We keep hearing from rehab clinics and sports labs that they want one machine to test and train a patient's knee, hip or shoulder at a set speed and log the torque. So: an isokinetic dynamometer, with a powered head that a limb straps to, the patient's chair, and a knee attachment to start with. We plan on 300 a year. It must give 680 N m at peak, for efforts of up to 4 s in each minute, and reach 500 degrees/s. The shaft needs at least 280 degrees of travel, and at least 250 mm of height adjustment in steps of 15 mm or less. The shin pad should set anywhere from 280 to 350 mm from the knee. Clinics check the torque reading by hanging 30 kg on the lever.

Patients weigh up to 195 kg, and some can barely stand. They will step on anything that looks like a step. They need to sit up or lie flat, go up and down by at least 220 mm without anyone lifting or pumping, and change from left leg to right without leaving the seat. One therapist makes every adjustment without tools, and once locked it must hold the full 680 N m. If the power fails the limb must not stay trapped. The patient gets a stop switch of their own, and the shaft needs hard end stops.

The base has to fit 1.9 x 1.5 m of floor (seat and head may overhang), can't be bolted down, and the whole thing stays under 450 kg. The controller cart already exists. It runs from a 230 V, 20 A socket and gives you a servo amplifier (8 A, or 28 A for 10 s), 12 V, and 24 V at 4 A. Our handgrips and other accessories mount on 25.4 mm square bars.

---

## What 680 N m does to the machine

The shin pad turns torque into force. At the shortest setting I plan, 247 mm, it is 680 / 0.247 = 2.75 kN. The pad sits 322 mm to the side of the head's swivel axis, so with the shaft level the swivel sees 2.75 × 0.322 = 886 N m. Tilted up by 40 degrees, it sees 886 × cos 40° + 680 × sin 40° = 1,116 N m. An effort of 4 s a minute averages 680 × √(4/60) = 176 N m r.m.s.

The same 2.75 kN pushes head and chair apart. It is worst with the head raised and the lever overhead, where the force acts 1.46 m above the floor with the shaft level. Tilted up by 50 degrees, it is 935 + 279 + 322 × sin 50° + 247 × cos 50° = 1,620 mm.

## Four choices

| Question | Taken | Rejected, and why |
|---|---|---|
| What ties head to chair? | Two floor tracks joined in a T | Separate stands: a 175 kg head stand grips the floor with about 0.3 × 175 × 9.81 = 0.5 kN, against 2.75 kN |
| Drive | Flat servo, 33:1 cycloidal reducer | 100:1 gives only 180 degrees/s at 3,000 rpm; a self-locking worm traps the limb in a power cut |
| Swivel and tilt locks | Wedge bolt in a toothed disc | Friction at 85 mm radius and 0.15 needs 1,116 / (0.085 × 0.15) = 88 kN; 10 N m on an M12 knob gives about 4 kN |
| Carrying the head's 700 N | Gas spring, 600 to 800 N | A counterweight adds about 70 kg |

The head slides 1,010 mm along the bar of the T, so it serves either knee after the chair has drawn back. The chair slides 846 mm along the stem.

## The servo shaft

At 3,000 rpm, 500 degrees/s allows a ratio of at most 36. With 33:1 the shaft reaches 545 degrees/s. At 85% efficiency the motor's 7 N m rated and 25 N m peak become 196 and 701 N m, against 176 and 680. The reducer is rated for 500 N m, 1,200 at peak.

Torque is measured on the shaft, after the reducer, so gear friction stays out of the reading. The gauges sit on a 35 mm neck: 16 × 680,000 / (π × 35³) = 81 MPa in shear. Two 45 x 75 x 20 taper rollers stand back to back. Their load centres lie about 36 mm apart, so the front one carries about 2.75 × (322 − 69) / 36 = 19 kN, against a static rating of about 80 kN.

A dog on the shaft meets a steel stop after 330 degrees. There is no holding brake. In a power cut a relay joins the motor phases through resistors, so the limb sinks slowly and can be moved by hand.

## Holding a head that slides, lifts, swivels and tilts

- **Slide:** size 20 profile rails, 254 mm apart. The worst pose is the lever overhead with the shaft pointing at the chair, because the blocks are only 116 mm apart along that force. The slide's lock takes the force itself, 0.08 m above the floor and 0.197 m from the swivel axis. At 190 mm of lift a block then carries 2.75 × (1.37 − 0.08) / 0.116 / 2 = 15.3 kN, and 2.75 × (0.322 − 0.197) / 0.116 / 2 = 1.5 sideways: together 16.8 of its 17.8, before any weight. With the shaft 50 degrees up, it is 2.75 × (1.53 − 0.08) / 0.116 / 2 = 17.2 and 2.1 sideways, which is too much. The M5 screws that hold the rail down under a lifted block are to be worked out as well. A tooth stands in a row of slots at 12.7 mm pitch, and a pedal frees it.
- **Lift:** a 114.3 mm square post runs on acetal pads in a 158.75 mm column. The clamp screw ends in a peg that enters holes at 12.7 mm pitch, over 279 mm.
- **Swivel and tilt:** 340 degrees of swing with a notch every 15, and −10 to 90 in steps of 10. The swivel's wedge takes 1,116 / 0.081 = 13.8 kN, which is 13,800 / (9 × 15.88) = 97 MPa in shear.

The column is the weak place. At full lift the pads are only 119 mm apart. With the lever hanging, the upper pad bears 2.75 × (967 − 531) / 119 = 10 kN. Overhead it is 2.75 × (1,461 − 531) / 119 = 21 kN, or 25 with the shaft tilted up, pressing on a 4.76 mm wall. Mitred bars behind the upper pads lead the load to the column's corners, but full torque overhead at full lift remains out of reach.

## A chair that takes 195 kg

A 6 kN, 24 V screw actuator lifts patient and seat, about 270 × 9.81 = 2.6 kN; the rest is for guide friction. Its screw locks itself. The lift leans forward by 10 degrees, so 250 mm of stroke gives 246 mm of height. The seat turns on a crossed roller ring, and a pawl in a notched disc holds it every 15 degrees with 680 / 0.136 = 5 kN. The back has six latch positions, from 85 degrees to flat, and two gas springs. Four sockets take the 25.4 mm bars.

The head track is the step to the seat. Its cover therefore rests on a 200 mm wide spine, as wide as the carriage's shoes allow. Both tracks' covers are 3.04 mm S355. In 1.9 mm the ball of one foot gives an estimated 305 MPa, and 470 / 305 = 1.5 against breaking, where parts under patients need 2.5. In 3.04 mm it gives 305 × (1.9 / 3.04)² = 119 MPa, and 470 / 119 = 3.9.

Two 50 x 19.05 mm tongues on edge join the tracks. Lever overhead and shaft tilted up, 2.75 × 1.584 = 4.4 kN m over 2 × 7,940 mm³ gives 274 MPa, so they are S355.

## How 300 a year shapes the pieces

| Pieces | Material | Process and what it asks |
|---|---|---|
| Track tubes, column, posts | S235; S355 for column and posts | Sawn stock tube, welded; rail seats milled afterwards, both in one clamping |
| Decks, ribs, pawls, racks | S235, S355 | Laser-cut flat outlines in stock gauges |
| Covers, skirts, pans, pedals | Sheet steel; S355 for pedals and track covers | Laser and press brake; open corners at the bends; the track covers' lips bent long, then trimmed to clear the shoes |
| Yoke | Aluminium A356-T6 | Sand cast with a core for the wires; 1.1 degrees of draft, bored afterwards |
| Head chassis | Cast iron | Sand cast; bearing bore and trunnion bores machined |
| Output shaft, trunnions | 42CrMo4 | Turned, milled; shaft seats ground |
| Bearing cap, spindle | C45 | Turned |
| Head covers, end caps | ABS | Thermoformed; every face drafted |
| Post guides | Acetal | Sawn and milled, set with picked shims |
| Back slide bushes | PA12 | Powder printed with their snap pips |
| Cushions | Plywood, foam, coated cloth | Routed, moulded, stretched |

Motor, reducer, rails, slewing ring, actuator, gas springs, sensors, buckles and switches are bought.

## Wires through three moving joints

One hose brings motor power and signals to two sockets on the column. Inside, both cables wind 2.5 turns round the gas spring, which absorbs lift and swivel. They then pass the hollow spindle, the yoke and the hollow left trunnion. Clamped at mid tilt, 470 mm hangs free: 50 / 0.47 = 106 degrees of twist per metre. The patient's switch plugs into the yoke, in series with the red button on the head. The seat lift has its own 24 V lead and two foot switches.

## Building and servicing it

Weld, mill and paint each track, add rails, and bolt the T together. Fit the head slide's lock, carriage sides, the chair's pawls and racks, covers and the head's deck, in that order, then column, gas spring, post and yoke. Build the drive on a bench; the bearings locate the shaft, and the reducer finds its place from it before its screws are tightened. Hang the head on its right trunnion, push in the left one, then lay the cables. Pedestal, seat, back and belts follow, and the knee attachment last. A hatch in the column opens the way to cable ends and brake relay. The head's covers come off with screws, the front one once lever, stop dog, shaft stop and dial are off.

## Against the brief

| Target | Verdict |
|---|---|
| Knee, hip or shoulder | Knee attachment drawn; those for hip and shoulder aren't in the model yet, and their poses are to be tried with them |
| 680 N m; 4 s a minute | Peak to be tested: 701 N m rests on 85% efficiency and is only 3% over. Repeated efforts: 196 against 176 r.m.s., with the motor's temperature in unvented covers to be tested |
| 500 degrees/s | Met: 545. Both peaks together would be 5.9 kW, more than the socket's 4.6, and are not offered |
| 280 degrees, hard stops | Travel met: 330. The fixed stop's 12 kN is for 680 N m at rest; the blow of the running rotor is to be worked out for dog, stop and reducer. **Missed** for stops that bound each patient's own range (see below) |
| Height 250 mm, steps of 15 | Met: 279 in steps of 12.7 |
| Shin pad 280 to 350 mm | Range met: 247 to 400, but in steps of 12.7. Is that fine enough for you? |
| 30 kg check | To be tested: 118 N m at 400 mm, 17% of range |
| Locks hold 680 N m | **Missed** with the lever overhead and the head high: with the shaft level, an estimated 680 N m up to 190 mm of lift, about 370 at the top. With the shaft pointing at the chair, the rail blocks have hardly any margin left at 190 mm, and are overloaded there once it is tilted up by 50 degrees. Full lift and tilt ask for thicker walls in column and post, and wider-spaced rail blocks on a longer head track, all to be worked out |
| 195 kg, also on the step | **Missed**: a patient's foot can free head or chair. Their pedals need hoods, and the head's lock strip lies just as open, while the carriage's tooth must run along it; both guards are to be worked out. The pedestal misses the 2.5 against breaking too, with 470 / 319 = 1.5 (see below). The step's cover is to be tested: an estimated 119 MPa, or 3.9 against breaking |
| Sit up or lie flat | Met: 85 degrees to flat |
| Seat travel 220 mm, powered | Met: 246; **missed** for patients who can barely stand, as the seat's top starts at 0.80 m (see below) |
| Left to right in the seat | Met, with the chair drawn back and the lever put back on half a turn round its hexagon. The cuff's steel cradle then lies in front of the shin, so comfort is to be tested |
| By hand, no tools | Met for head, chair, lever length and the cuff's angle. A screw there would need a hex key, so a hand knob clamps the cuff; the shin pushes through the knob's axis and doesn't turn it |
| Limb free in a power cut; patient's stop | Switch fitted; moving the limb by hand to be tested |
| Base 1.9 x 1.5 m, not bolted down | Size met: 1.69 x 1.32 m, chair fully back, which leaves 0.18 m for the longer head track. **Missed** for a firm stand: the chair track's rear feet are only 254 mm apart. A cross foot that spreads them, passes under the chair's pedals and leaves the lift's lead free is to be worked out, and tipping with a heavy patient lying flat and turned sideways to be tested with it |
| 450 kg | Met by estimate: 340 kg, which leaves 110 for the changes still to be worked out; weigh the first one |
| Cart supplies, 25.4 mm bars | Bars met. The servo amplifier's 28 A lasts longer than the 4 s, and 28 × √(4/60) = 7.2 of its 8 A r.m.s.; whether 28 A draws 25 N m from this motor must be asked of its maker. The 24 V supply is to be tested: the seat lift may take all 4 A. The brake relay's coil would need about 0.1 A besides, so it is a 12 V one and takes 0.1 × 24 / 12 = 0.2 A. With the head's 0.3 that makes 0.5 A, to be checked against the cart's 12 V supply, as the scissor lift must be against the 4 A |

Trade-offs, with what must change:

- Column and pedestal walls reach an estimated 319 MPa of S355's 355, the column's with the shaft level, so both, or what replaces them, need a load test. Whatever lifts the patient must reach the 2.5 as well, so at most 470 / 2.5 = 188 MPa.
- The seat's top is never lower than 0.80 m, and a full lift takes 250 / 5 = 50 s. Patients who can barely stand may fall from that, so a scissor lift, yet to be worked out, must replace the pedestal and bring the seat down to chair height as well. It needs a guard that keeps feet out and halts it on touch, and a test under the 2.75 kN.
- The cart's controller must slow the shaft from 33 degrees before a set limit, because a stop after a power cut may take about 31; whether it can is to be tested. In case it fails, two hand-set steel stops must bound each patient's own range. That is **missed** so far: how they take the dog's 12 kN and are still set without tools is to be worked out.

The model that follows doesn't have the changes that are still to be worked out. Without them I won't release it.

design.py (build123d, millimetres) builds the pieces and their assembly, and ends with product, the parts list, where each made piece names the folder of its shop programs. Its other words: bodies: what moves as one, the first standing still; joins: how the copies of a body hold; joints: a tree, each at 0 in the pose drawn; flexible: thin and springy; stops: copies that meet at the end of a range; loops: pins that close a linkage; couples: gears, screws, belts and cables; springs: their two ends; order: each copy with the way it comes from, and how far; show: about six seconds of the product at work; along: threaded on before the wire is fixed; carries: the load of its use; yearly: how many are made in a year; spec: the ratings, loads, sizes and flows of such a product; drives: what moves each axis; tools: tool points with their payload; unit: two parts of one bought reducer or screw; harnesses: wires and cables with their ends, holds and runs, cut to length. Part 1 of 6:

FILE: design.py
"""Isokinetic dynamometer: a servo head and a patient's chair on a T of two floor tracks."""

import math
from collections import defaultdict
from contextlib import contextmanager
from functools import cache

from build123d import *


# Plate and sheet, in inch gauges
T1, T2, T3, T5, T6, T8, T10, T13, T16, T19 = 0.91, 1.9, 3.04, 4.76, 6.35, 7.94, 9.53, 12.7, 15.88, 19.05
INCH, WALL = 25.4, 3  # the wall of the small tubes
ROD_D, HANDLE_HUB = 12.7, 24  # the head's lock shaft and handle rods; the hub of a hand lever
EDGE_BREAK = 0.3  # small cut pieces are tumbled; on large ones the edges that a hand meets get this chamfer. All are drawn square
SHIM_T = 1.52  # behind the guides of both posts; the gauge is picked at assembly, from 0.3 to 3.04, to suit the tubes as they come

# Metric screws: pitch, clearance hole, cap head across, key; button head across, high, key; weld nut across, high
# Cap screws are class 12.9. Screws in metal, but for those of covers and hand knobs, go in with thread locker
PITCH = {3: 0.5, 4: 0.7, 5: 0.8, 6: 1, 8: 1.25, 10: 1.5, 12: 1.75, 16: 2}
CLEAR = {3: 3.4, 4: 4.5, 5: 5.5, 6: 6.6, 8: 9, 10: 11, 12: 13.5}
CAP_HEAD = {3: (5.5, 2.5), 4: (7, 3), 5: (8.5, 4), 6: (10, 5), 8: (13, 6), 10: (16, 8), 12: (18, 10)}
BUTTON_HEAD = {3: (5.7, 1.65, 2), 4: (7.6, 2.2, 2.5), 5: (9.5, 2.75, 3), 6: (10.5, 3.3, 4), 8: (14, 4.4, 5), 10: (17.5, 5.5, 6)}
WELD_NUT = {4: (9, 3.5), 5: (10, 4), 6: (11, 5), 10: (17, 8)}  # DIN 929
DOWEL_D, DOWEL_TIGHT, DOWEL_SLIP, PEG_TIGHT = 8, 7.97, 8.02, 5.97  # reamed holes for pins of 8 and 6

# Tracks, each along its own x
FOOT_H, FOOT_INSET = 11, 50
TUBE, RAIL_Y, RAIL_SEAT = 76.2, 127, 86
TUBE_TOP = FOOT_H + TUBE
TRACK_HALF = RAIL_Y + TUBE / 2
HEAD_TRACK_L, CHAIR_TRACK_L = 1240, 1160  # between the end plates
HEAD_RAIL_L, CHAIR_RAIL_L = 1220, 1140
RAIL_W, RAIL_H, RAIL_PITCH, RAIL_SINK = 20, 17.5, 60, 8.5  # profile rail, size 20
BLOCK_TOP, BLOCK_HOLES = RAIL_SEAT + 30, (36, 32)
COVER_W, COVER_TOP, COVER_LIP, COVER_BEND = 310, 137.14, 10.14, 3.5  # the bends' inside radius; the lips are bent long and then trimmed to clear the shoes
COVER_SCREW_INSET, COVER_SCREW_Y, APRON_H, APRON_SCREWS = 22, 72, 22, ((-43, 123), (43, 123))
SPINE_TOP, SPINE_FOOT, SPINE_HALF = COVER_TOP - T3, 68, RAIL_Y - TUBE / 2
HEAD_SPINE_HALF = 100  # the shoes pass 2 from the spine
SCALE_PITCH, SCALE_Y = 12.7, 140
BUFFER_D, BUFFER_H, BUFFER_Z = 15, 15, 123
CAP_DEPTH, CAP_WALL, CAP_SCREWS, CAP_PILLAR = 27.5, 2.5, ((-110, 32), (110, 32)), 25
JOINT_W, LEDGE_TOP = 50.8, 42.4
LEDGE_X = -TRACK_HALF - JOINT_W / 2
TONGUE_H, TONGUE_Y, TONGUE_SLOT, JOINT_BOLTS, ACCESS_D = 50, SPINE_HALF - T1 - T19 / 2, T19 + 0.8, (-418, -258), 19
JOINT_Z = FOOT_H + TONGUE_H / 2
CHAIR_TRACK_X = -TRACK_HALF - JOINT_W - T13 - CHAIR_TRACK_L / 2

# Slide locks: a tooth or a pin in a row of holes, freed by pedals
LOCK_PITCH, LOCK_SLOT, WEDGE_ANGLE, WEDGE_DIP = 12.7, (10, 7), 4, 3.5
BAR_X, BAR_Z, BAR_HALF, BAR_W = -175, 77, 522, 38
BAR_TOOTH, BAR_SPRING, BAR_SPRING_Y, BAR_SWING, BAR_PLAY = 22, 34, 185, 18, 0.03
LUG_W, LUG_Y, LUG_SCREWS = T19, BAR_HALF + 0.5 + T19 / 2, (-16, -32)
LUG_T, LUG_Z, LUG_BORE, LUG_BACK, BAR_END = 22.225, (-42, 11), 13, -TRACK_HALF - BAR_X, LUG_Y + LUG_W / 2
FORK_T, FORK_Y, ABUTMENT_Y, ABUTMENT_SCREW_L = 15.875, 215, BAR_END + 10 + LUG_W / 2, 35
PEDAL_L, PEDAL_W, PEDAL_LIP = 225, 90, 17
HEAD_PEDAL_W, HEAD_PEDAL_LIP, HEAD_PEDAL_Y, HEAD_PEDAL_OUT = 72, 51.5, 385, 10  # the floor takes the foot at the end of the swing
RACK_Y, RACK_T, RACK_L, RACK_SCREWS = 103, T6, 900, (-440, -220, 0, 220, 440)
PAWL_TOP, PAWL_W, PAWL_T, PAWL_SCREWS, PAWL_SPRINGS = 126, 50, T10, (-52, -34, 34, 52), (-12, 12)
SPRING_D, SPRING_WIRE, SHORT_SPRING, LONG_SPRING, LATCH_SPRING = 13, 1.4, 27, 32.2, 35.2
PEDAL_SHAFT_D, PEDAL_SHAFT_X, PEDAL_EYE, PEDAL_ARM_Y, PEDAL_ARM_H, PEDAL_SWING = 19.05, 153, 17, 186.5, 24, 3.2
CHAIR_PEDAL_X, CHAIR_PEDAL_Y, CHAIR_PEDAL_Z = -140, 225, 72
SADDLE_W, SADDLE_H, SADDLE_SCREWS, SADDLE_AXIS = T19, 19, (-14, 14), 6.5
PEDAL_SADDLE_H, PEDAL_SADDLE_SCREWS, PEDAL_SADDLE_AXIS = 26, (-17, 17), 9.7

# Carriages
HEAD_Y, CHAIR_X = 503, -623
SHOE_L, SHOE_IN, SHOE_STEP = 84, 104, 23.5
HEAD_BLOCK_X, CHAIR_BLOCK_X = 58, 100
SIDE_IN, SIDE_W, SIDE_H, DECK = 159, 47.625, 50.8, 141
DECK_TOP = DECK + T19
HEAD_DECK_L, HEAD_DECK_SCREWS = 270, (-100, 100)
CHAIR_DECK_L, CHAIR_DECK_NOSE, CHAIR_DECK_SCREWS = 290, 177, (-110, -45, 95)
CHAIR_DECK_WINDOWS = (((-92, -32), (-80, 80)), ((78, 122), (-105, 105)))
RISER_Y, PEDAL_SHAFT_Z = SIDE_IN + T19 / 2, DECK_TOP + PEDAL_SADDLE_AXIS
PIN_LEAN = 14.25  # the chair's lock pins lie along their path, so that no load can cam them out
SKIRT_PILLAR, SKIRT_SCREWS, SKIRT_Z, NOSE_PILLAR, NOSE_SCREW_Z = 25, (-85, 85), 102, 30, 112

# Head column
COLUMN, POST, COLUMN_TOP = 158.75, 114.3, 667
COLUMN_FOOT, COLUMN_BOLTS, COLUMN_DOWEL_X = (250, 210), [(x, y) for y in (-93, 93) for x in (-110, 0, 110)], 105
FOOT_TOP = DECK_TOP + T19
SHAFT_Z, YOKE_DROP, THRUST_D, THRUST_H = 935, 218, 135, 4
DISC_TOP = SHAFT_Z - YOKE_DROP - THRUST_H
POST_TOP, POST_L = DISC_TOP - T13, 469
LIFT_DOWN, LIFT_TRAVEL = 3, 290  # at its lowest, 25 stay free for fingers above the column
PAD_W, PAD_T, PAD_H, PAD_SINK, PAD_SCREWS = 96, T16, 34, 8.5, (-34, 34)
BACKING_L, BACKING_H, BACKING_T, UPPER_PAD_T = 144, 31.75, 9.525, T6
LOW_PAD_FOOT, LOW_PAD_STEM, LOW_SHIM_STEM = 40, 28, 16
LOW_PAD_H = round(COLUMN_TOP - PAD_H - (POST_TOP - POST_L) - (LIFT_TRAVEL - LIFT_DOWN))  # meets the upper pad at full lift
GAS_TUBE_L, BRIDGE_DROP, FOOT_EARTHS, POST_EARTH = 360, 94, ((36, -38), (24, -4)), (-40, 16)
POST_STOP_Y, TIE_SLOTS, COIL_R, COIL_TURNS = (POST - T5) / 2, (191, 208), 41, 2.5
HATCH_OPENING, HATCH_Z, HATCH_SCREWS, BRAKE_SIZE, BRAKE_SCREWS = (110, 72), 225, (124, 56), (96, 35, 36), (-38, 38)
CLAMP_Y, CLAMP_Z, CLAMP_H, CLAMP_SIZE, CLAMP_LEG, CLAMP_SCREW_X, CLAMP_SCREWS = 42, 600, 64, 82.55, 22.225, 42, (-16, 16)
CLAMP_GUIDE_SCREWS, CLAMP_SCREW_D, CLAMP_SHANK, CLAMP_TURNS, CLAMP_HUB = ((36, -22), (36, 22)), 16, 15.875, 2.5, 45.5
CLAMP_PEG_D, CLAMP_PEG_L = 8, 3.8
LIFT_STEPS = [k * LOCK_PITCH for k in range(int((LIFT_TRAVEL - LIFT_DOWN) / LOCK_PITCH) + 1)]
SOCKET_Z, POWER_SOCKET, SIGNAL_SOCKET = 208, (-12, 20, 24), (24, 16, 18)  # y, the body's diameter, the screws' square

# Swivel and tilt
DISC_R, TOOTH_DEPTH, TOOTH_MOUTH, TOOTH_ROOT = 85, 8, 9, 5
SWIVEL_STEP, SWIVEL_RANGE, TILT_STEP, TILT_RANGE = 15, (-260, 80), 10, (-10, 90)  # at -90, the middle of the swivel, the shaft points at the chair
DISC_BOLT_R, DISC_DOWEL_R = 41, 45.8  # the dowels carry the torque and centre the thrust bearing
PIVOT_D, PIVOT_BORE, BUSH_D, BUSH_L, BUSH_FLANGE = 35, 25, 39, 14, 2  # flanged bush 35 x 39 x 16
YOKE_OUT, YOKE_IN, YOKE_R, YOKE_HALF, YOKE_BEAM, YOKE_WALL = 220, 172, 62, 66, 56, 8
YOKE_CORNER, YOKE_GUSSET, YOKE_SEAT, YOKE_WELL, YOKE_DRAFT = 54, 18, 188, 66, 1.1
YOKE_POCKET, YOKE_PAD, SWIVEL_STOP_R, PEG_DEPTH, TILT_STOP_R, BEAM_CLAMP_X = 46, ((-80, 122), (-62, 62)), 72.5, T13, 45, 54
ARM_COVER_R, ARM_COVER_DROP, ARM_COVER_SCREWS = 57, 156, ((-52, -48), (52, -48), (-52, -140), (52, -140))
ARM_COVER_X, SWITCH_SOCKET_Z, ARM_PLUG_Z, HOLDER_OUT, HOLDER_Z = 217, 20, -70, 24, -24
TRUNNION_D, TRUNNION_FLANGE, TRUNNION_BOLT_R = 42, (76, 8), 30
EAR_IN, EAR_OUT, EAR_BACK, SECTOR_HEX, SECTOR_PRESS, YOKE_EARTH, EARTH_FACE = 112, 132, 92, 36, 0.04, (-28, -66), 27
SECTOR_X = EAR_OUT + BUSH_FLANGE + 0.2

# Their two locks: x out from the pivot, z off the face that they are screwed to. The tooth bears 11 kN.
BOLT_W, BOLT_SLOT_R, BOLT_TAIL_R, BOLT_PLAY, BOLT_FIT = 22, 103.5, 114, 0.15, 0.04  # play over and under the bolt; that of its ground flanks
LOCK_FRONT_R, LOCK_BACK_R, LOCK_SCREWS, LOCK_DOWELS = DISC_R + 2, 138, ((97, -33), (97, 33)), ((97, -20), (97, 20))
LOCK_AXIS, LOCK_SCREW_L, TILT_SCREW_L, LOCK_TURNS = 9.5, 104, 90, 5
LOCK_STROKE, TILT_LOCK_X = LOCK_TURNS * PITCH[12], EAR_OUT + LOCK_AXIS

# Head: the shaft points to -y from the tilt axis
FACE_Y, SEAM, COVER_WALL = -130, 31, 2.8
PANEL_SLOPE, PANEL_Y, PANEL_Z, PANEL_SIZE = 38, -88, 133, (156, 68)
KEYS_X, KEYS_V, STOP_X, STOP_V = (-54, -26, 2), -14, 48, -8
FACE_SCREWS, TAIL_SCREWS, TOP_SCREWS = ((-68, -88), (68, -88)), ((-67, 67), (67, 67)), ((-96, -39), (96, -39))
REAR_Y, FACE_PILLAR, BACK_PILLAR, TOP_PILLAR = 124, 70, 80, 50
SIDE_SCREW, SIDE_PILLAR, SIDE_PILLAR_SINK, RIM_H = (75, 89), 30, 4, 2.5
DIAL_D, DIAL_SCREW_R, DIAL_TICKS = 168, 72, 36
NOSE_Y, NOSE_D, CAP_D, CAP_T, CAP_GAP, CAP_BOLT_R = -120, 114, 160, 10.5, 0.5, 47
BEARING_Y, BEARING_BORE, BEARING_D, BEARING_W, BEARING_GAP = -109, 45, 75, 20, 4  # taper rollers 32009
CUP_INSET, CUP_LIP_D = 4.5, 70.6  # a cup is that much narrower than its bearing; the bore of the faces that clamp the cups
CUP_SHOULDER = BEARING_Y + 2 * BEARING_W + BEARING_GAP - CUP_INSET
WEB_FRONT, WEB_BACK, WEB_TOP, WEB_BOTTOM, BELL_Y, BELL_D = -51, -31, 112, -106, -60, 135
NECK_D, NECK_R, FLANGE_Y, FLANGE_D, OUTPUT_Y, FLANGE_BOLT_R = 35, 2, -47, 96, -35, 38
REDUCER_D, REDUCER_BACK, REDUCER_BOLT_R, REDUCER_GRIP, RATIO = 174, 27, 77, 35, 33
REDUCER_SHIM, REDUCER_FLOAT = 0.46, 0.8  # the reducer finds its place from the shaft: a picked shim, and room round its pilot
CASSETTE_Y, CASSETTE_D, CASSETTE_HUB, CASSETTE_SCREW_R, GAUGE_Y = (BELL_Y + 1.5, FLANGE_Y - 1.5), 116, (54.5, 76), 32, BELL_Y + 4.5
MOTOR_PLATE_D, MOTOR_PLATE_T, MOTOR_PLATE_BOLT_R = 208, 10, 95
MOTOR_PILOT, MOTOR_BOLT_R, MOTOR_D, MOTOR_L, MOTOR_SHAFT = 110, 72.5, 170, 50, 19  # servo flange 130: pilot 110, M8 on 145
SEAL_D, SHAFT_HEX, HEX_FIT, HEX_Y, SHAFT_END = 40, 32, 0.05, -135, -193
STOP_SCREWS, STOP_R, DOG_W, SHAFT_TRAVEL = (58, 73), (49, 83), 10, 330
STOP_SINK, STOP_HEEL, STOP_HEADS, DOG_R, DIMPLE = 2.5, 78.5, 6.5, 33.5, 2.5
BOARD_X, BOARD_SIZE, BOARD_HOLES, BOARD_PILLAR = -105, (46, 110), (36, 100), 8
WEB_WINDOW, MOUNT_H, SENSOR_Y = (-88, 82), 4, OUTPUT_Y - 6.5
CLIP_WALL, CLIP_FOOT, CLIP_EAR, TIE_ANCHOR_EAR = 2.3, 1.8, 8.5, 11  # cable clamps and tie anchors
MOTOR_CABLE, FOOT_CLAMP_X = 8.5, 27
BEAM_CLAMPS, EAR_CLAMPS = (7, 12), ((9, -5, 56), (MOTOR_CABLE, 22, 64))  # for the signal cable and the motor's: bores; bore, y and z

# Knee attachment
LEVER_ANGLE, LEVER_Y, LEVER_TUBE, LEVER_WALL, LEVER_END = 26, -176, 34.925, 4.6, 264
HUB_D, HUB_L, HUB_FLAT, GUSSET_END = 63, 47, 25, 100
HUB_BORE, HUB_MOUTH = 31, 38  # as turned, and the lead-in for the shaft
LEVER_CLAMP, CUFF_AT, LEVER_STEPS = 220, 260, [round(k * LOCK_PITCH, 1) for k in range(-1, 12)]
LEVER_RANGE, GROOVE_DEPTH, SEAT_DEPTH, LEVER_TURNS = (LEVER_STEPS[0], LEVER_STEPS[-1]), 2.5, 4.5, 1.6
CUFF_Y, CUFF_R, CUFF_L, CUFF_T, CRADLE_ARC, RIB_ARC = -322, 71, 115, 3, 120, 90
CUFF_SLIT, FLAP_SPAN, FLAP_W, FLAP_T = 115, (57, 300), 100, 2  # in degrees from behind the calf, by way of the lever's side
CUFF_WINDOW, FLAP_TAIL = (180 - CUFF_SLIT, 100, (-26, 26)), (65, 20, (FLAP_W / 2, FLAP_W / 2 + 36))  # degrees off the strip's middle, degrees wide, from and to
CUFF_ROD, SLEEVE_W, SLEEVE_L = 31.75, 38.1, 140
LINK_LAP, LINK_EYE, WELD_LAND = (24, 76), 32, 12  # the land takes a fillet of 10
CUFF_BACK = CUFF_R + T3 + SLEEVE_W / 2

# Chair pedestal, along the leaning lift axis
LEAN, LIFT_X = 10, 46
PEDESTAL_FRONT, PEDESTAL_REAR, PEDESTAL_HALF, PEDESTAL_H, PEDESTAL_CORNER = 90, -147, 128, 400, 26
PEDESTAL_T, SEAT_POST, GUIDE_PLAY = T10, (88.9, 177.8), 0.2
GUIDE_X, GUIDE_SCREWS, GUIDE_L, GUIDE_LAP, GUIDE_WASHER_T = 64, (214, 366), 176, 18, 2.5
GUIDE_MID, GUIDE_Y, BULKHEAD_SCREWS, GUIDE_SHIM_W = sum(GUIDE_SCREWS) / 2, 97, (-50, 50), 38
WALL_BEND, BULKHEAD_FOOT, BULKHEAD_FLANGE, GUIDE_STEP = 9, 150, 34, (9, 11)
POST_FRAME_WINDOW = (58, 149, 20)  # the actuator's gearbox passes it
POINTER_Z, POINTER_SLOT, CAP_LIP, LIP_SCREW_Y = 180, 7, 28, 95
CAP_SCREWS_X, REAR_SCREWS_Z = (-100, 30), (30, 340)
SHELF_REAR, SHELF_HALF, SHELF_H, SWITCH_X, SWITCH_Y, INLET_Z = -236, 98, 22, -192, 58, 100
CLEVIS_PIN, CLEVIS_SCREWS, ACTUATOR_SHUT, SEAT_RANGE = 22, (-21, 21), 420, (-110, 140)
ACTUATOR_L = ACTUATOR_SHUT - SEAT_RANGE[0]
INDEX_Z = DECK_TOP + 2 * CLEVIS_PIN + ACTUATOR_L * math.cos(math.radians(LEAN))
SEAT_X = LIFT_X + (INDEX_Z - DECK_TOP) * math.tan(math.radians(LEAN))
CLEVIS_SHIFT = CLEVIS_PIN * math.tan(math.radians(LEAN))
INDEX_R, INDEX_DEPTH, INDEX_STEP = 140, 8, 15
SWIVEL_PAWL_T, NOTCH_PLAY, CHEEK_PLAY = 12, 0.5, 0.7  # the pawl is ground on both faces; its play in the disc's notch and between its cheeks
RING_W, RING_OUTER_R, RING_INNER_R, RING_BOLTS, RING_SINK = 28, 108.5, 69.5, 12, 8.6  # crossed roller bearing 115 x 240 x 28
RING_H = RING_W + 2 * T1

# Seat, from the swivel axis and the seat plate's underside
SEAT_Z = INDEX_Z + T13 + RING_H
FRAME, SLIDER, SLEEVE_Y, SLEEVE_X, BEAM_X = 50.8, 38.1, 150, (-167, -23), 138
LINER_L, LINER_FLANGE, LINER_PIP, LINER_PLAY, LINER_FLOAT, PIP_D, PIP_H = 30, 3, 22, 0.6, 1.5, 6.2, 0.9
SEAT_RIB_H, SEAT_RIB_Y, CROSS_RIB_X = 44, SLEEVE_Y - (FRAME + T8) / 2, -92
FRAME_MID, PAN_TOP = T8 + FRAME / 2, T8 + FRAME + T3
PAN_FRONT, PAN_REAR, PAN_HALF, PAN_DROP = 277, -165, 240, 52
SEAT_SCREWS = ((-110, -205), (-110, 205), (225, -170), (225, 170))
RECEIVER, RECEIVER_L, RECEIVER_KNOB, RECEIVER_SCREW, FRONT_RECEIVER_Y = 31.75, 95, 32, 9, 100
GRIP_X, GRIP_Y, GRIP_Z, GRIP_POST, GRIP_L = 82, 275, 146, (-76, 164), 118
HANDLE_X, HANDLE_Y, HANDLE_DROP, HANDLE_SWING, HANDLE_SADDLES = 160, 258, 120, 18, (-195, -45, 45, 195)
LAP_X, LAP_TILT, THIGH_X, BUCKLE_Z = -85, 28, 226, 33
BELT_W, BELT_T, BELT_PAD_W, BELT_PAD_T, BELT_LIFT, BUCKLE_EAR = 50, 1.5, 68, 5, 6, 36
ANCHOR_W, ANCHOR_EAR, ANCHOR_TAIL, ANCHOR_BAR, BELT_SLOT, PAN_WINDOW = 74, 10, 56, 7.94, (66, 16), (56, 30)
ANCHOR_LIFT, BELT_START, LOOP_END = T5 + ANCHOR_BAR / 2, 20, 95  # of the bar off the pan; from the bar

# Backrest, from its hinge: x out of the cushion, z up along it
HINGE_X, HINGE_Z, RECLINE, NOTCHES = -268, 56, 85, (85, 70, 55, 40, 25, 0)
BACK_RANGE, CROSS_X, PIVOT_HOLE = (-100, 10), -205.4, 16.27  # a drill of 41/64 inch, for shanks of 16
CHEEK_Y, CHEEK_R, LATCH_Z, LATCH_D, LATCH_L = 205.5, 68, 62, 7.94, 52
LIFTER_X, LIFTER_Z, BACK_HANDLE_LEAN, HANDLE_BORE, HANDLE_PIN = -10, 165, 40, 25, 18
THROW, LIFTER_SWING = 18, 36
SPRING_PIN_D, SPRING_PIN_L, SPRING_PIN_WALL, SPRING_PIN_CHAMFER, SPRING_PIN_SLOT = 4, 24, 0.8, 0.75, 0.48  # ISO 8752
LATCH_LIFT = round(2 * polar(THROW, LIFTER_SWING / 2)[1], 2)
RIB_Y, RIB_REAR, RIB_FRONT, BACK_PAN = CHEEK_Y - 0.5 - T10, -22, 27, (100, 605)
BACK_FACE = RIB_FRONT + T3
BACK_STOPS = ((-45, RIB_REAR - DOWEL_D / 2), (RIB_FRONT + DOWEL_D / 2, 42))
LINK_Y, LINK_TOP, POCKET = RIB_Y - 0.5 - T19 / 2, 182, 4
CRANK_Y = LINK_Y - 0.5 - (T19 + T10) / 2
STRUT_TOP, STRUT_FOOT, STRUT_Y, STRUT_PIN, STRUT_TUBE, STRUT_ROD = (-8, 36), (-10, -146), RIB_Y - 19, 12, (20, 112), 115  # on the rib and on the cheek
BACK_SIZE, BACK_MID, BACK_SCREWS = (515, 430), 352, (260, 300)
HEADREST_SIZE, HEADREST_MID, HEADREST_SCREWS, HEADREST_TRAVEL = (155, 300), 808, (70, 44), 60
STEM_W, STEM_FACE, STEM_GUIDES = 127, RIB_FRONT - 0.2, (450, 530)
STEM_STOPS = (STEM_GUIDES[0] - T19 / 2 - HEADREST_TRAVEL - 4.25, STEM_GUIDES[1] + T19 / 2 + HEADREST_TRAVEL + 4.25)
BOARD_T, SKIN, SEAT_TOP, FOAM_DENSITY = 12, 1.2, 78, 0.06
FURROW_W, CUSHION_SEAMS = 20, {"seat": 144, "back": 125, "headrest": 55}
LEAD_NUT_X, LEAD_NUT_SCREWS, SLIDER_END, PAWL_SPRING_X = -138, (-16, 16), 96, 22
SLIDER_STOP = SLEEVE_X[1] + LINER_FLANGE - BACK_RANGE[0] + 5
SASH_TOP, SASH_BUCKLE, SASH_OUT = (-131, 634), (258, 118), 212

UP, DOWN, EAST, WEST, NORTH, SOUTH = (0, 0, 1), (0, 0, -1), (1, 0, 0), (-1, 0, 0), (0, 1, 0), (0, -1, 0)
BASE = (Align.CENTER, Align.CENTER, Align.MIN)
HUNG = (Align.CENTER, Align.CENTER, Align.MAX)
SIDES = (-1, 1)
AXIAL = Rot(-90, 0, 0)  # z along the head's shaft, rearward
SEAM_PLANE = Rot(90 - SEAM, 0, 0)  # y up the covers' seam, z the way the front cover leaves its tool
PANEL_PLANE = Pos(0, PANEL_Y, PANEL_Z) * Rot(PANEL_SLOPE, 0, 0)


# Features that many pieces share


def polar(r, degrees):
    return r * math.cos(math.radians(degrees)), r * math.sin(math.radians(degrees))


def circle_of(r, count, start=0):
    return [polar(r, start + k * 360 / count) for k in range(count)]


def corners(length, width):
    return [(i * length / 2, j * width / 2) for j in SIDES for i in SIDES]


def row(length, pitch):
    """Places at a pitch, centred, as many as the length takes."""
    count = int(length // pitch) + 1
    return [(k - (count - 1) / 2) * pitch for k in range(count)]


def facing(way, *points):
    """A place at each point whose z looks that way."""
    return [Plane(point, z_dir=way).location for point in points]


def level(z, points, way=UP):
    return facing(way, *[(x, y, z) for x, y in points])


def frame(origin, x, z):
    return Plane(origin, x_dir=x, z_dir=z).location


def brick(x, y, z, mode=Mode.ADD):
    """A block between two limits on each axis."""
    with Locations((min(x), min(y), min(z))):
        Box(abs(x[1] - x[0]), abs(y[1] - y[0]), abs(z[1] - z[0]), align=Align.MIN, mode=mode)


def outline(points, radius=0):
    """A flat polygon with rounded corners."""
    with BuildSketch() as sketch:
        clockwise = sum(a[0] * b[1] - a[1] * b[0] for a, b in zip(points, [*points[1:], points[0]])) < 0
        Polygon(*(points[::-1] if clockwise else points), align=None)
        if radius:
            fillet(sketch.vertices(), radius)
    return sketch.sketch


def oblong(x, y, radius=0):
    return outline([(x[0], y[0]), (x[1], y[0]), (x[1], y[1]), (x[0], y[1])], radius)


def centred(length, width, radius=0):
    return oblong((-length / 2, length / 2), (-width / 2, width / 2), radius)


def hexagon(across_flats):
    return outline(circle_of(across_flats / math.sqrt(3), 6))


def turned(*profile, at=Location(), mode=Mode.ADD):
    """Revolves a profile of (diameter, z) about the z of a place."""
    revolve(at * (Plane.XZ * outline([(d / 2, z) for d, z in profile])), Axis(at), mode=mode)


def holes(d, depth, places):
    with Locations(*places):
        Cylinder(d / 2, depth, align=HUNG, mode=Mode.SUBTRACT)


def tapped(m, depth, places):
    """Blind threads, with the tap drill's hole three pitches deeper."""
    core = round(m - PITCH[m] + 0.01, 1)
    floor = depth + 3 * PITCH[m]
    holes(m, depth, places)
    holes(core, floor, places)
    with Locations(*[place * Pos(0, 0, -floor) for place in places]):
        Cone(0, core / 2, 0.3 * core, align=HUNG, mode=Mode.SUBTRACT)


def counterbored(m, depth, places):
    """Clearance holes that sink a cap screw's head flush."""
    holes(CLEAR[m], depth, places)
    holes(CAP_HEAD[m][0] + 1, m, places)


def countersunk(m, depth, places):
    holes(CLEAR[m], depth, places)
    with Locations(*places):
        Cone(m / 2, 1.12 * m, 0.62 * m, align=HUNG, mode=Mode.SUBTRACT)


def slots(length, width, depth, places):
    with BuildSketch() as slot:
        SlotOverall(length, width)
    extrude([face for place in places for face in (place * slot.sketch).faces()], -depth, mode=Mode.SUBTRACT)


def ticks(marks):
    """Engraved scale lines: (place, length), each along its place's x."""
    extrude([face for place, length in marks for face in (place * oblong((0, length), (-0.2, 0.2))).faces()], -0.3, mode=Mode.SUBTRACT)


def box_section(width, height, wall):
    """Structural tube: the corners' outer radius is one and a half walls."""
    with BuildSketch() as section:
        RectangleRounded(width, height, 1.5 * wall)
        RectangleRounded(width - 2 * wall, height - 2 * wall, wall / 2, mode=Mode.SUBTRACT)
    return section.sketch


def folded(points, thickness, radius, shift=0):
    """The section of a strip bent along a line of points. radius: inside, one or one a bend; shift: to the left of the line."""
    line = [Vector(*point) for point in points]
    ways = [(b - a).normalized() for a, b in zip(line, line[1:])]
    left = [Vector(-way.Y, way.X) for way in ways]
    radii = radius if isinstance(radius, (list, tuple)) else [radius] * (len(line) - 2)
    edges, ends = [], []
    for off in (shift - thickness / 2, shift + thickness / 2):
        here = line[0] + left[0] * off
        ends.append((here, line[-1] + left[-1] * off))
        for k, inside in enumerate(radii):
            turn = math.atan2(ways[k].cross(ways[k + 1]).Z, ways[k].dot(ways[k + 1]))
            middle = math.copysign(inside + thickness / 2, turn)
            centre = line[k + 1] - ways[k] * middle * math.tan(turn / 2) + left[k] * middle
            arc = [centre + side * (off - middle) for side in (left[k], (left[k] + left[k + 1]).normalized(), left[k + 1])]
            edges += [Edge.make_line(here, arc[0]), Edge.make_three_point_arc(*arc)]
            here = arc[2]
        edges.append(Edge.make_line(here, ends[-1][1]))
    face = Face(Wire(edges + [Edge.make_line(a, b) for a, b in zip(*ends)]))
    return face if face.normal_at().Z > 0 else -face


def pebble(facets, radius, inset=0):
    """A convex body under facets (point, outward way), all edges blended; inset gives the room inside a wall."""
    core = Solid.make_box(2000, 2000, 2000, Plane((-1000, -1000, -1000)))
    for point, way in facets:
        core = core.split(Plane(Vector(point) - Vector(way).normalized() * radius, z_dir=way), Keep.BOTTOM)
    return core.offset_3d([], radius - inset, kind=Kind.ARC)


def both_sides(facets, axis=0):
    """The facets and their mirror images across one axis."""
    def flip(v):
        return tuple(-c if k == axis else c for k, c in enumerate(v))
    return facets + [(flip(point), flip(way)) for point, way in facets]


# Standard fasteners


@cache
def make_cap_screw(m, length):
    head, key = CAP_HEAD[m]
    with BuildPart() as screw:
        turned((0, -length), (0.8 * m, -length), (m, 0.1 * m - length), (m, 0), (head, 0), (head, 0.9 * m), (head - 0.2 * m, m), (0, m))
        extrude(Pos(0, 0, m) * hexagon(key), -0.55 * m, mode=Mode.SUBTRACT)
    return screw.part


@cache
def make_button_screw(m, length):
    head, high, key = BUTTON_HEAD[m]
    with BuildPart() as screw:
        with BuildSketch(Plane.XZ):
            with BuildLine():
                Polyline((0.62 * key, high), (0, high), (0, -length), (0.4 * m, -length), (m / 2, 0.1 * m - length), (m / 2, 0), (head / 2, 0), (head / 2, 0.15 * high))
                RadiusArc((0.62 * key, high), (head / 2, 0.15 * high), 0.6 * head)
            make_face()
        revolve(axis=Axis.Z)
        extrude(Pos(0, 0, high) * hexagon(key), -0.6 * high, mode=Mode.SUBTRACT)
    return screw.part


@cache
def make_sunk_screw(m, length):
    with BuildPart() as screw:
        turned((0, -length), (0.8 * m, -length), (m, 0.1 * m - length), (m, -0.62 * m), (2.24 * m, 0), (0, 0))
        extrude(hexagon(BUTTON_HEAD[m][2]), -0.44 * m, mode=Mode.SUBTRACT)
    return screw.part


@cache
def make_set_screw(m, length):
    with BuildPart() as screw:
        turned((0, -length), (0.8 * m, -length), (m, 0.1 * m - length), (m, 0), (0, 0))
        extrude(hexagon(m / 2), -0.4 * m, mode=Mode.SUBTRACT)
    return screw.part


@cache
def make_dowel(d, length):
    """Hardened, ISO 8734; the end with the lead is z = 0."""
    with BuildPart() as dowel:
        turned((0, 0), (0.9 * d, 0), (d, 0.2 * d), (d, length - 0.5), (d - 1, length), (0, length))
    return dowel.part


def hex_nut(m, across, high):
    with BuildPart() as nut:
        extrude(hexagon(across), high)
        holes(m, high, level(high, [(0, 0)]))
    return nut.part


@cache
def make_weld_nut(m):
    """Gives a thin wall a full thread; its pilot and weld pips are left off"""
    return hex_nut(m, *WELD_NUT[m])


@cache
def make_pillar(m, length):
    """Hexagon standoff: a stud below z = 0, a thread in its top."""
    with BuildPart() as pillar:
        extrude(hexagon(CAP_HEAD[m][0]), length)
        Cylinder(m / 2, 1.5 * m, align=HUNG)
        holes(m, 2.2 * m, level(length, [(0, 0)]))
    return pillar.part


def shoulder_screw(d, length, m, thread):
    head, high = round(1.6 * d), 0.7 * d
    with BuildPart() as screw:
        turned((0, -length - thread), (m, -length - thread), (m, -length), (d - 0.04, -length), (d - 0.04, 0), (head, 0), (head, high), (0, high))
        extrude(Pos(0, 0, high) * hexagon(d / 2), -0.4 * d, mode=Mode.SUBTRACT)
    return screw.part


def star_knob(d, m, stud, lobes=7):
    """DIN 6336, or DIN 6335 with four lobes: the hub stands on z = 0; with a stud below it, or a threaded bush if stud is 0."""
    high, hub = 0.64 * d, 0.44 * d
    with BuildPart() as knob:
        turned((0, 0), (hub, 0), (hub, 0.42 * high), (d, 0.56 * high), (d, 0.88 * high), (0.85 * d, high), (0, high))
        holes(2.1 * d / lobes, high, level(high, circle_of(0.56 * d, lobes, 180 / lobes)))
        if stud:
            Cylinder(m / 2, stud, align=HUNG)
        else:
            holes(m, 1.5 * m, level(0, [(0, 0)], DOWN))
    return knob.part


def hand_lever(reach, bore, depth):
    """Its hub stands on z = 0, and the arm points along x."""
    with BuildPart() as lever:
        turned((0, 0), (19, 0), (19, 12), (HANDLE_HUB, 12), (HANDLE_HUB, 33), (HANDLE_HUB - 6, 36), (0, 36))
        extrude(Plane.XZ * outline([(0, 19), (reach - 12, 40), (reach, 40), (reach, 49), (reach - 14, 49), (0, 34)], 2), 7.5, both=True)
        holes(bore, depth, level(0, [(0, 0)], DOWN))
    return lever.part


def ring(bore, d, length):
    with BuildPart() as part:
        turned((bore, 0), (d, 0), (d, length), (bore, length))
    return part.part


def make_cable_clamp(bore, width=12):
    """A lined steel loop along x; it stands on z = 0, with its screw on the +y side"""
    r = bore / 2 + CLIP_WALL
    with BuildPart() as clamp:
        brick((-width / 2, width / 2), (0, bore / 2 + CLIP_EAR + 6), (0, CLIP_FOOT))
        fillet(clamp.edges().filter_by(Axis.Z).group_by(Axis.Y)[-1], 4.8)
        with Locations(*facing(EAST, (0, 0, r))):
            Cylinder(r, width)
        holes(bore, width, facing(EAST, (width / 2, 0, r)))
        holes(5.3, CLIP_FOOT, [clamp_ear(Location(), bore, CLIP_FOOT)])
    return clamp.part


def clamp_ear(place, bore, lift=0):
    return place * Pos(0, bore / 2 + CLIP_EAR, lift)


# Tracks


def rail_screws(length):
    return [(x, 0) for x in row(length - 14, RAIL_PITCH)]


def cover_screws(length):
    return corners(length - 2 * COVER_SCREW_INSET, 2 * COVER_SCREW_Y)


def rack_screws():
    return [(x, side * COVER_SCREW_Y) for side in SIDES for x in RACK_SCREWS]


def rail_seat(rail):
    """Both seats of a track are milled in one clamping of the welded frame, and stay bare"""
    return centred(rail + 14, RAIL_W + 4, 9)


def track_tube(length, rail, feet):
    with BuildPart() as tube:
        extrude(Pos(0, 0, FOOT_H + TUBE / 2) * (Plane.YZ * box_section(TUBE, TUBE, T5)), length / 2, both=True)
        extrude(Pos(0, 0, RAIL_SEAT) * rail_seat(rail), T5, mode=Mode.SUBTRACT)
        holes(CLEAR[5], T5, level(TUBE_TOP, rail_screws(rail)))
        holes(CLEAR[10], T5, level(FOOT_H, [(end * (length / 2 - FOOT_INSET), 0) for end in feet], DOWN))
    return tube.part


def make_head_track_tube():
    return track_tube(HEAD_TRACK_L, HEAD_RAIL_L, SIDES)


def joint_bolts(side, y):
    """Along the chair track, looking out to one side."""
    return facing((0, side, 0), *[(x - CHAIR_TRACK_X, side * y, JOINT_Z) for x in JOINT_BOLTS])


def chair_tube(side):
    """The joint's bolts bear on its inner wall, and go in through plugged holes in the outer one"""
    with BuildPart() as tube:
        add(track_tube(CHAIR_TRACK_L, CHAIR_RAIL_L, [-1]))
        holes(CLEAR[12], TUBE, joint_bolts(side, TUBE / 2))
        holes(ACCESS_D, T5, joint_bolts(side, TUBE / 2))
    return tube.part


def make_left_chair_tube():
    return chair_tube(1)


def make_right_chair_tube():
    return chair_tube(-1)


def nut_strip(length, rail):
    """Under the tube's top wall, for the rail's screws"""
    with BuildPart() as strip:
        Box(length, T13, T6, align=HUNG)
        holes(5, T6, level(0, rail_screws(rail)))
    return strip.part


def make_head_nut_strip():
    return nut_strip(HEAD_TRACK_L - 10, HEAD_RAIL_L)


def make_chair_nut_strip():
    return nut_strip(CHAIR_TRACK_L - 10, CHAIR_RAIL_L)


def track_spine(length, half, foot, top):
    """Ties the two tubes and bears whoever steps on the cover"""
    y, z = half - T3 / 2, top - T3 / 2
    with BuildPart() as spine:
        extrude(Plane.YZ * folded([(-y, foot), (-y, z), (y, z), (y, foot)], T3, 3.5), length / 2, both=True)
        holes(CLEAR[4], T3, level(top, cover_screws(length)))
    return spine.part


def make_head_track_spine():
    """Stands on top of the tubes, so that it bears the cover as far out as the shoes allow."""
    return track_spine(HEAD_TRACK_L, HEAD_SPINE_HALF, TUBE_TOP, SPINE_TOP)


def make_chair_track_spine():
    """Lower by the racks that lie on it."""
    with BuildPart() as spine:
        add(track_spine(CHAIR_TRACK_L, SPINE_HALF, SPINE_FOOT, SPINE_TOP - RACK_T))
        holes(CLEAR[5], T3, level(SPINE_TOP - RACK_T, rack_screws()))
    return spine.part


def scale_marks(length):
    """Half-inch lines along the edge that the carriage is read against."""
    return [(Pos(x, SCALE_Y, COVER_TOP) * Rot(0, 0, -90), 10 if k % 2 else 18) for k, x in enumerate(row(length - 320, SCALE_PITCH))]


def track_cover(length):
    """Patients step on it: 119 MPa under the ball of one foot"""
    y, z = (COVER_W - T3) / 2, COVER_TOP - T3 / 2
    with BuildPart() as cover:
        extrude(Plane.YZ * folded([(-y, COVER_TOP - COVER_LIP), (-y, z), (y, z), (y, COVER_TOP - COVER_LIP)], T3, COVER_BEND), length / 2 + T13, both=True)
        holes(CLEAR[4], T3, level(COVER_TOP, cover_screws(length)))
        ticks(scale_marks(length))
    return cover.part


def make_head_track_cover():
    return track_cover(HEAD_TRACK_L)


def apron_screws():
    return facing(EAST, *[(CHAIR_TRACK_L / 2 + T13 + T3, y, z) for y, z in APRON_SCREWS])


def make_chair_track_cover():
    """An apron is folded down over the front end."""
    x, z = CHAIR_TRACK_L / 2 + T13 + T3 / 2, COVER_TOP - T3 / 2
    with BuildPart() as cover:
        add(track_cover(CHAIR_TRACK_L))
        split(bisect_by=Plane.YZ.offset(x - 2 * T3), keep=Keep.BOTTOM)
        extrude(Plane.XZ * folded([(x - 10, z), (x, z), (x, COVER_TOP - APRON_H)], T3, COVER_BEND), COVER_W / 2 - 3 * T3, both=True)
        holes(CLEAR[4], T3, apron_screws())
    return cover.part


def track_end_plate(top):
    """x across the track, y up, z out of the track."""
    neck = COVER_W / 2 - T3 - COVER_BEND - 0.5
    half = [(TRACK_HALF, FOOT_H), (TRACK_HALF, TUBE_TOP), (neck, TUBE_TOP + 3), (neck, top)]
    with BuildPart() as plate:
        extrude(outline(half + [(-x, y) for x, y in half[::-1]], 2), T13)
        holes(4, T13, level(T13, [(side * RAIL_Y, BUFFER_Z) for side in SIDES]))
    return plate.part


def make_end_plate():
    with BuildPart() as plate:
        add(track_end_plate(SPINE_TOP))
        holes(5, T13, level(T13, CAP_SCREWS))
    return plate.part


def make_joint_plate():
    """The chair track's front end, which sits astride the joint's tongues."""
    with BuildPart() as plate:
        add(track_end_plate(SPINE_TOP - COVER_BEND))
        for side in SIDES:
            brick((side * (2 * TONGUE_Y - SPINE_HALF), side * SPINE_HALF), (0, FOOT_H + TONGUE_H), (0, T13), Mode.SUBTRACT)
        holes(4, T13, level(T13, APRON_SCREWS))
    return plate.part


def end_cap_body(inset):
    facets = both_sides([((TRACK_HALF + 2, FOOT_H, 0), (1, 0.11, 0.08))])
    facets += [((0, FOOT_H - 2, 0), (0, -1, 0.07)), ((0, COVER_TOP, 0), (0, 1, 0.07)), ((0, 0, CAP_DEPTH), UP), ((0, 50, CAP_DEPTH), (0, 0.13, 1)), ((0, 0, -30), DOWN)]
    return pebble(facets, 9, inset)


def make_end_cap():
    with BuildPart() as cap:
        add(end_cap_body(0))
        add(end_cap_body(CAP_WALL), mode=Mode.SUBTRACT)
        split(bisect_by=Plane.XY.offset(0.3))
        holes(CLEAR[5], 4, level(CAP_DEPTH, CAP_SCREWS))
    return cap.part


def make_spring_ledge():
    """Carries a spring of the head slide's lock; its top is z = 0"""
    with BuildPart() as ledge:
        Box(JOINT_W, INCH, INCH, align=HUNG)
        tapped(5, 11, level(0, [(BAR_X - BAR_SPRING - LEDGE_X, 0)]))
    return ledge.part


def make_joint_tongue():
    """Two stand on edge, welded into both tubes of the head track"""
    half = [(SPINE_HALF, 13), (-SPINE_HALF, TONGUE_H / 2), (JOINT_BOLTS[1] - 20, TONGUE_H / 2), (JOINT_BOLTS[0] - 18, 16)]
    with BuildPart() as tongue:
        extrude(Plane.XZ * outline(half + [(x, -z) for x, z in half[::-1]]), T19 / 2, both=True)
        holes(12, T19, facing(NORTH, *[(x, T19 / 2, 0) for x in JOINT_BOLTS]))
    return tongue.part


def make_joint_shim():
    """Its gauge is picked to fill the gap between a tongue and the chair track's tube"""
    with BuildPart() as shim:
        extrude(Plane.XZ * oblong((JOINT_BOLTS[0] - 18, JOINT_BOLTS[1] + 18), (-16, 16), 3), T1 / 2, both=True)
        holes(CLEAR[12], T1, facing(NORTH, *[(x, T1 / 2, 0) for x in JOINT_BOLTS]))
    return shim.part


def make_access_plug():
    return hole_plug(ACCESS_D, T5)


def make_levelling_foot():
    with BuildPart() as foot:
        turned((0, 0), (40, 0), (40, 3), (24, 5), (10, 5), (10, FOOT_H + 25), (0, FOOT_H + 25))
        extrude(Pos(0, 0, FOOT_H) * hexagon(16), -5)
    return foot.part


def rail_section(play):
    w, waist = RAIL_W / 2 + play, 7.3 + play
    half = [(w, -play), (w, 7.9), (waist, 10.2), (waist, 11.9), (w, 14), (w, 16.6 + play), (w - 0.9, RAIL_H + play)]
    return Plane.YZ * outline(half + [(-y, z) for y, z in half[::-1]])


def profile_rail(length):
    with BuildPart() as rail:
        extrude(rail_section(0), length / 2, both=True)
        holes(6, RAIL_H, level(RAIL_H, rail_screws(length)))
        holes(9.5, RAIL_SINK, level(RAIL_H, rail_screws(length)))
    return rail.part


def rail_block():
    high = BLOCK_TOP - RAIL_SEAT
    with BuildPart() as block:
        brick((-25.25, 25.25), (-22, 22), (4.6, high))
        brick((-38.75, 38.75), (-21.3, 21.3), (4.6, high - 1.3))
        extrude(rail_section(0.1), 40, both=True, mode=Mode.SUBTRACT)
        holes(5, 6, level(high, corners(*BLOCK_HOLES)))
    return block.part


def make_head_rail():
    return profile_rail(HEAD_RAIL_L)


def make_head_rail_block():
    return rail_block()


def make_chair_rail():
    return profile_rail(CHAIR_RAIL_L)


def make_chair_rail_block():
    return rail_block()


def make_buffer():
    with BuildPart() as buffer:
        turned((0, -8), (4, -8), (4, 0), (BUFFER_D, 0), (BUFFER_D, BUFFER_H - 1), (BUFFER_D - 2, BUFFER_H), (0, BUFFER_H))
    return buffer.part


# The head slide's lock: a bar with a row of slots turns in four bearings, and two springs wedge it onto the carriage's tooth


def make_lock_shaft():
    with BuildPart() as shaft:
        Cylinder(ROD_D / 2, 2 * BAR_END)
    return shaft.part


def make_lock_strip():
    """x out from the shaft, y along it."""
    travel = HEAD_TRACK_L / 2 - BUFFER_H - HEAD_BLOCK_X - SHOE_L / 2
    half = [(ROD_D / 2, BAR_HALF), (BAR_W, BAR_HALF), (BAR_W, BAR_SPRING_Y + 18), (BAR_W + 8, BAR_SPRING_Y + 10), (BAR_W + 8, BAR_SPRING_Y - 10), (BAR_W, BAR_SPRING_Y - 18)]
    with BuildPart() as strip:
        extrude(outline(half + [(x, -y) for x, y in half[::-1]]), T5 / 2, both=True)
        steps = range(int((HEAD_Y - travel) / LOCK_PITCH), int((HEAD_Y + travel) / LOCK_PITCH) + 1)
        with BuildSketch():
            with Locations(*[(BAR_TOOTH, k * LOCK_PITCH - HEAD_Y) for k in steps]):
                RectangleRounded(*LOCK_SLOT, 0.5)
        extrude(amount=T5, both=True, mode=Mode.SUBTRACT)
        slots(10, CLEAR[6], T5, level(T5 / 2, [(BAR_SPRING + 1.3, side * BAR_SPRING_Y) for side in SIDES]))
    return strip.part


def make_lock_tooth():
    """Its wedge beds on both sides of a slot, and is too slender for a load to cam it out; z = 0 is the strip's top"""
    top, shoulder, flare = DECK - SIDE_H - BAR_Z - T5 / 2, 4, math.tan(math.radians(WEDGE_ANGLE))
    half = [(LOCK_SLOT[1] / 2 + flare * z, z) for z in (-WEDGE_DIP, shoulder)] + [(20, shoulder), (20, top)]
    with BuildPart() as tooth:
        extrude(Plane.YZ * outline(half + [(-y, z) for y, z in half[::-1]]), T8 / 2, both=True)
        fillet(tooth.edges().filter_by(Axis.X).filter_by_position(Axis.Y, -LOCK_SLOT[1], LOCK_SLOT[1]), 1)
    return tooth.part


def lug_screws(thickness):
    return facing(WEST, *[(LUG_BACK - thickness, 0, z) for z in LUG_SCREWS])


def lock_bearing(thickness):
    with BuildPart() as lug:
        brick((LUG_BACK - thickness, LUG_BACK), (-LUG_W / 2, LUG_W / 2), LUG_Z)
        holes(LUG_BORE, LUG_W, facing(NORTH, (0, LUG_W / 2, 0)))
        counterbored(6, thickness, lug_screws(thickness))
    return lug.part


def make_lock_lug():
    return lock_bearing(LUG_T)


def fork_mouth():
    return frame((-LUG_BORE, LUG_W / 2, 0), EAST, NORTH), 3 * LUG_BORE, LUG_BORE

def make_lock_fork():
    """One beside each spring keeps the bar from bowing, up under the springs and down under the foot"""
    place, length, width = fork_mouth()
    with BuildPart() as fork:
        add(lock_bearing(FORK_T))
        slots(length, width, LUG_W, [place])
    return fork.part


def make_lock_abutment():
    """Welded to the track at each end of the bar; its set screw takes up the bar's end play and bears the patient's force"""
    with BuildPart() as block:
        brick((LUG_BACK - LUG_T, LUG_BACK), (-LUG_W / 2, LUG_W / 2), LUG_Z)
        holes(10, LUG_W, facing(NORTH, (0, LUG_W / 2, 0)))
    return block.part


def make_abutment_nut():
    return hex_nut(10, 16, 5)


def tongue_slot():
    return Rot(0, 0, 90) * SlotOverall(TUBE + 30, TONGUE_SLOT)


def make_lock_tube():
    """The head track's tube on the chair's side, which carries the lock's lugs and forks; the joint's tongues pass through it."""
    slot = tongue_slot()
    with BuildPart() as tube:
        add(make_head_track_tube())
        holes(CLEAR[6], T5, facing(NORTH, *[(end * LUG_Y, TUBE / 2, BAR_Z + z) for end in SIDES for z in LUG_SCREWS]))
        holes(6, T5, facing(NORTH, *[(end * FORK_Y, TUBE / 2, BAR_Z + z) for end in SIDES for z in LUG_SCREWS]))
        for side in SIDES:
            extrude(Pos(side * TONGUE_Y, 0, FOOT_H) * slot, TONGUE_H, mode=Mode.SUBTRACT)
    return tube.part


def pedal(width, lip):
    """y runs out from the upturned lip; the underside is z = 0."""
    with BuildPart() as plate:
        extrude(Plane.YZ * folded([(T3 / 2, lip), (T3 / 2, T3 / 2), (width, T3 / 2)], T3, 3.5), PEDAL_L / 2, both=True)
        fillet(plate.edges().filter_by(Axis.Z).group_by(Axis.Y)[-1], 10)
    return plate.part


def pedal_tread(width):
    with BuildPart() as tread:
        extrude(oblong((2 - PEDAL_L / 2, PEDAL_L / 2 - 2), (8, width - 2), 8), 1.5)
    return tread.part


def make_pedal():
    return pedal(PEDAL_W, PEDAL_LIP)


def make_pedal_tread():
    return pedal_tread(PEDAL_W)


def make_head_pedal():
    return pedal(HEAD_PEDAL_W, HEAD_PEDAL_LIP)


def make_head_pedal_tread():
    return pedal_tread(HEAD_PEDAL_W)


def make_long_spring():
    """37 N as fitted, 65 with a pedal trodden."""
    return ring(SPRING_D - 2 * SPRING_WIRE, SPRING_D, LONG_SPRING)


def make_short_spring():
    """34 N as fitted: the four under the chair's pawls hold twice the pedals' weight."""
    return ring(SPRING_D - 2 * SPRING_WIRE, SPRING_D, SHORT_SPRING)


def make_spring_bolt():
    """Its head stands clear of the strip, which follows the wedge as that beds in"""
    return shoulder_screw(6, 40, 5, 9.5)


# Carriages


def make_shoe():
    """Reaches in under the cover and sits on a rail block; the two of a side are faced together after welding"""
    with BuildPart() as shoe:
        brick((-SHOE_L / 2, SHOE_L / 2), (SHOE_IN - RAIL_Y - 2, SIDE_IN - RAIL_Y), (T10 - T13, T10))
        brick((-SHOE_L / 2, SHOE_L / 2), (-RAIL_Y, SHOE_STEP), (-T13, 0), Mode.SUBTRACT)
        counterbored(5, T10, level(T10, corners(*BLOCK_HOLES)))
    return shoe.part


def make_side_bar():
    with BuildPart() as bar:
        brick((-HEAD_DECK_L / 2, HEAD_DECK_L / 2), (SIDE_IN, SIDE_IN + SIDE_W), (DECK - SIDE_H, DECK))
        tapped(10, 20, level(DECK, [(x, SIDE_IN + SIDE_W / 2) for x in HEAD_DECK_SCREWS]))
    return bar.part


def make_head_deck():
    with BuildPart() as deck:
        extrude(centred(2 * (SIDE_IN + SIDE_W), HEAD_DECK_L, 3), T19)
        extrude(centred(182, 156, 20), T19, mode=Mode.SUBTRACT)
        countersunk(10, T19, level(T19, [(side * (SIDE_IN + SIDE_W / 2), y) for side in SIDES for y in HEAD_DECK_SCREWS]))
        holes(10, T19, level(T19, COLUMN_BOLTS))
        holes(DOWEL_TIGHT, T19, level(T19, [(side * COLUMN_DOWEL_X, 0) for side in SIDES]))
    return deck.part


def pawl_notch():
    """Its flanks follow the pawl's path and take the lock's load; its floor ends the pedal's swing"""
    half, under, pivot = PAWL_W / 2 + 0.7, PAWL_TOP - PAWL_T, Vector(PEDAL_SHAFT_X, PEDAL_SHAFT_Z)
    rear, floor, _ = (round(c, 2) for c in pivot + (Vector(-half, under) - pivot).rotate(Axis.Z, PEDAL_SWING))
    return outline([(-half - 7, DECK), (-half, under), (rear, floor), (half + 6.5, floor), (half, PAWL_TOP), (half, DECK)])


def make_riser():
    """The side of the chair's carriage."""
    with BuildPart() as riser:
        brick((-CHAIR_DECK_L / 2, CHAIR_DECK_L / 2), (-T19 / 2, T19 / 2), (DECK - SIDE_H, DECK))
        extrude(Plane.XZ * pawl_notch(), T19, both=True, mode=Mode.SUBTRACT)
        holes(SPRING_D + 1, SHORT_SPRING, level(PAWL_TOP - T6, [(x, 0) for x in PAWL_SPRINGS]))
        tapped(8, 17, level(DECK, [(x, 0) for x in CHAIR_DECK_SCREWS]))
        holes(5, T19, facing(NORTH, *[(x, T19 / 2, SKIRT_Z) for x in SKIRT_SCREWS]))
        tapped(5, 10, facing(EAST, (CHAIR_DECK_L / 2, 0, NOSE_SCREW_Z)) + facing(WEST, (-CHAIR_DECK_L / 2, 0, NOSE_SCREW_Z)))
    return riser.part


def make_chair_deck():
    half = SIDE_IN + T19
    with BuildPart() as deck:
        extrude(oblong((-CHAIR_DECK_L / 2, CHAIR_DECK_NOSE), (-half, half), 3), T19)
        for window in CHAIR_DECK_WINDOWS:
            extrude(oblong(*window, 15), T19, mode=Mode.SUBTRACT)
        countersunk(8, T19, level(T19, [(x, side * RISER_Y) for side in SIDES for x in CHAIR_DECK_SCREWS]))
        countersunk(6, T19, level(0, [(LIFT_X + CLEVIS_SHIFT, y) for y in CLEVIS_SCREWS], DOWN))
        holes(6, T19, level(T19, [(PEDAL_SHAFT_X + x, side * RISER_Y) for side in SIDES for x in PEDAL_SADDLE_SCREWS]))
    return deck.part


def carriage_skirt(side):
    """Its front end is folded in under the deck's nose."""
    x, y = CHAIR_DECK_L / 2 + NOSE_PILLAR + T2 / 2, SIDE_IN + T19 + SKIRT_PILLAR + T2 / 2
    with BuildPart() as skirt:
        extrude(Plane.YZ * folded([(side * y, DECK - SIDE_H), (side * y, DECK_TOP - 4), (side * (SIDE_IN + T19 + 0.5), DECK_TOP - 4)], T2, T2), CHAIR_DECK_L / 2 - 15, both=True)
        extrude(Plane.XY.offset(DECK - SIDE_H) * folded([(0, side * y), (x, side * y), (x, side * SIDE_IN)], T2, T2), SIDE_H - 0.5)
        holes(CLEAR[5], T2, facing((0, side, 0), *[(at, side * (y + T2 / 2), SKIRT_Z) for at in SKIRT_SCREWS]))
        holes(CLEAR[5], T2, facing(EAST, (x + T2 / 2, side * RISER_Y, NOSE_SCREW_Z)))
    return skirt.part


def make_left_skirt():
    return carriage_skirt(1)


def make_right_skirt():
    return carriage_skirt(-1)


# The chair slide's lock: two sprung pawls whose pins stand in racks under the cover


def rack_blank():
    with BuildPart() as blank:
        brick((5 - CHAIR_TRACK_L / 2, CHAIR_TRACK_L / 2 - 5), (COVER_SCREW_Y - 10, RACK_Y + 10), (-RACK_T / 2, RACK_T / 2))
        holes(CLEAR[6], RACK_T, level(RACK_T / 2, cover_screws(CHAIR_TRACK_L)[2:]))
    return blank.part


def leaning_holes(d, side, points):
    with Locations(*[Pos(point) * Rot(0, -side * PIN_LEAN, 0) for point in points]):
        Cylinder(d / 2, 2 * PAWL_T, mode=Mode.SUBTRACT)
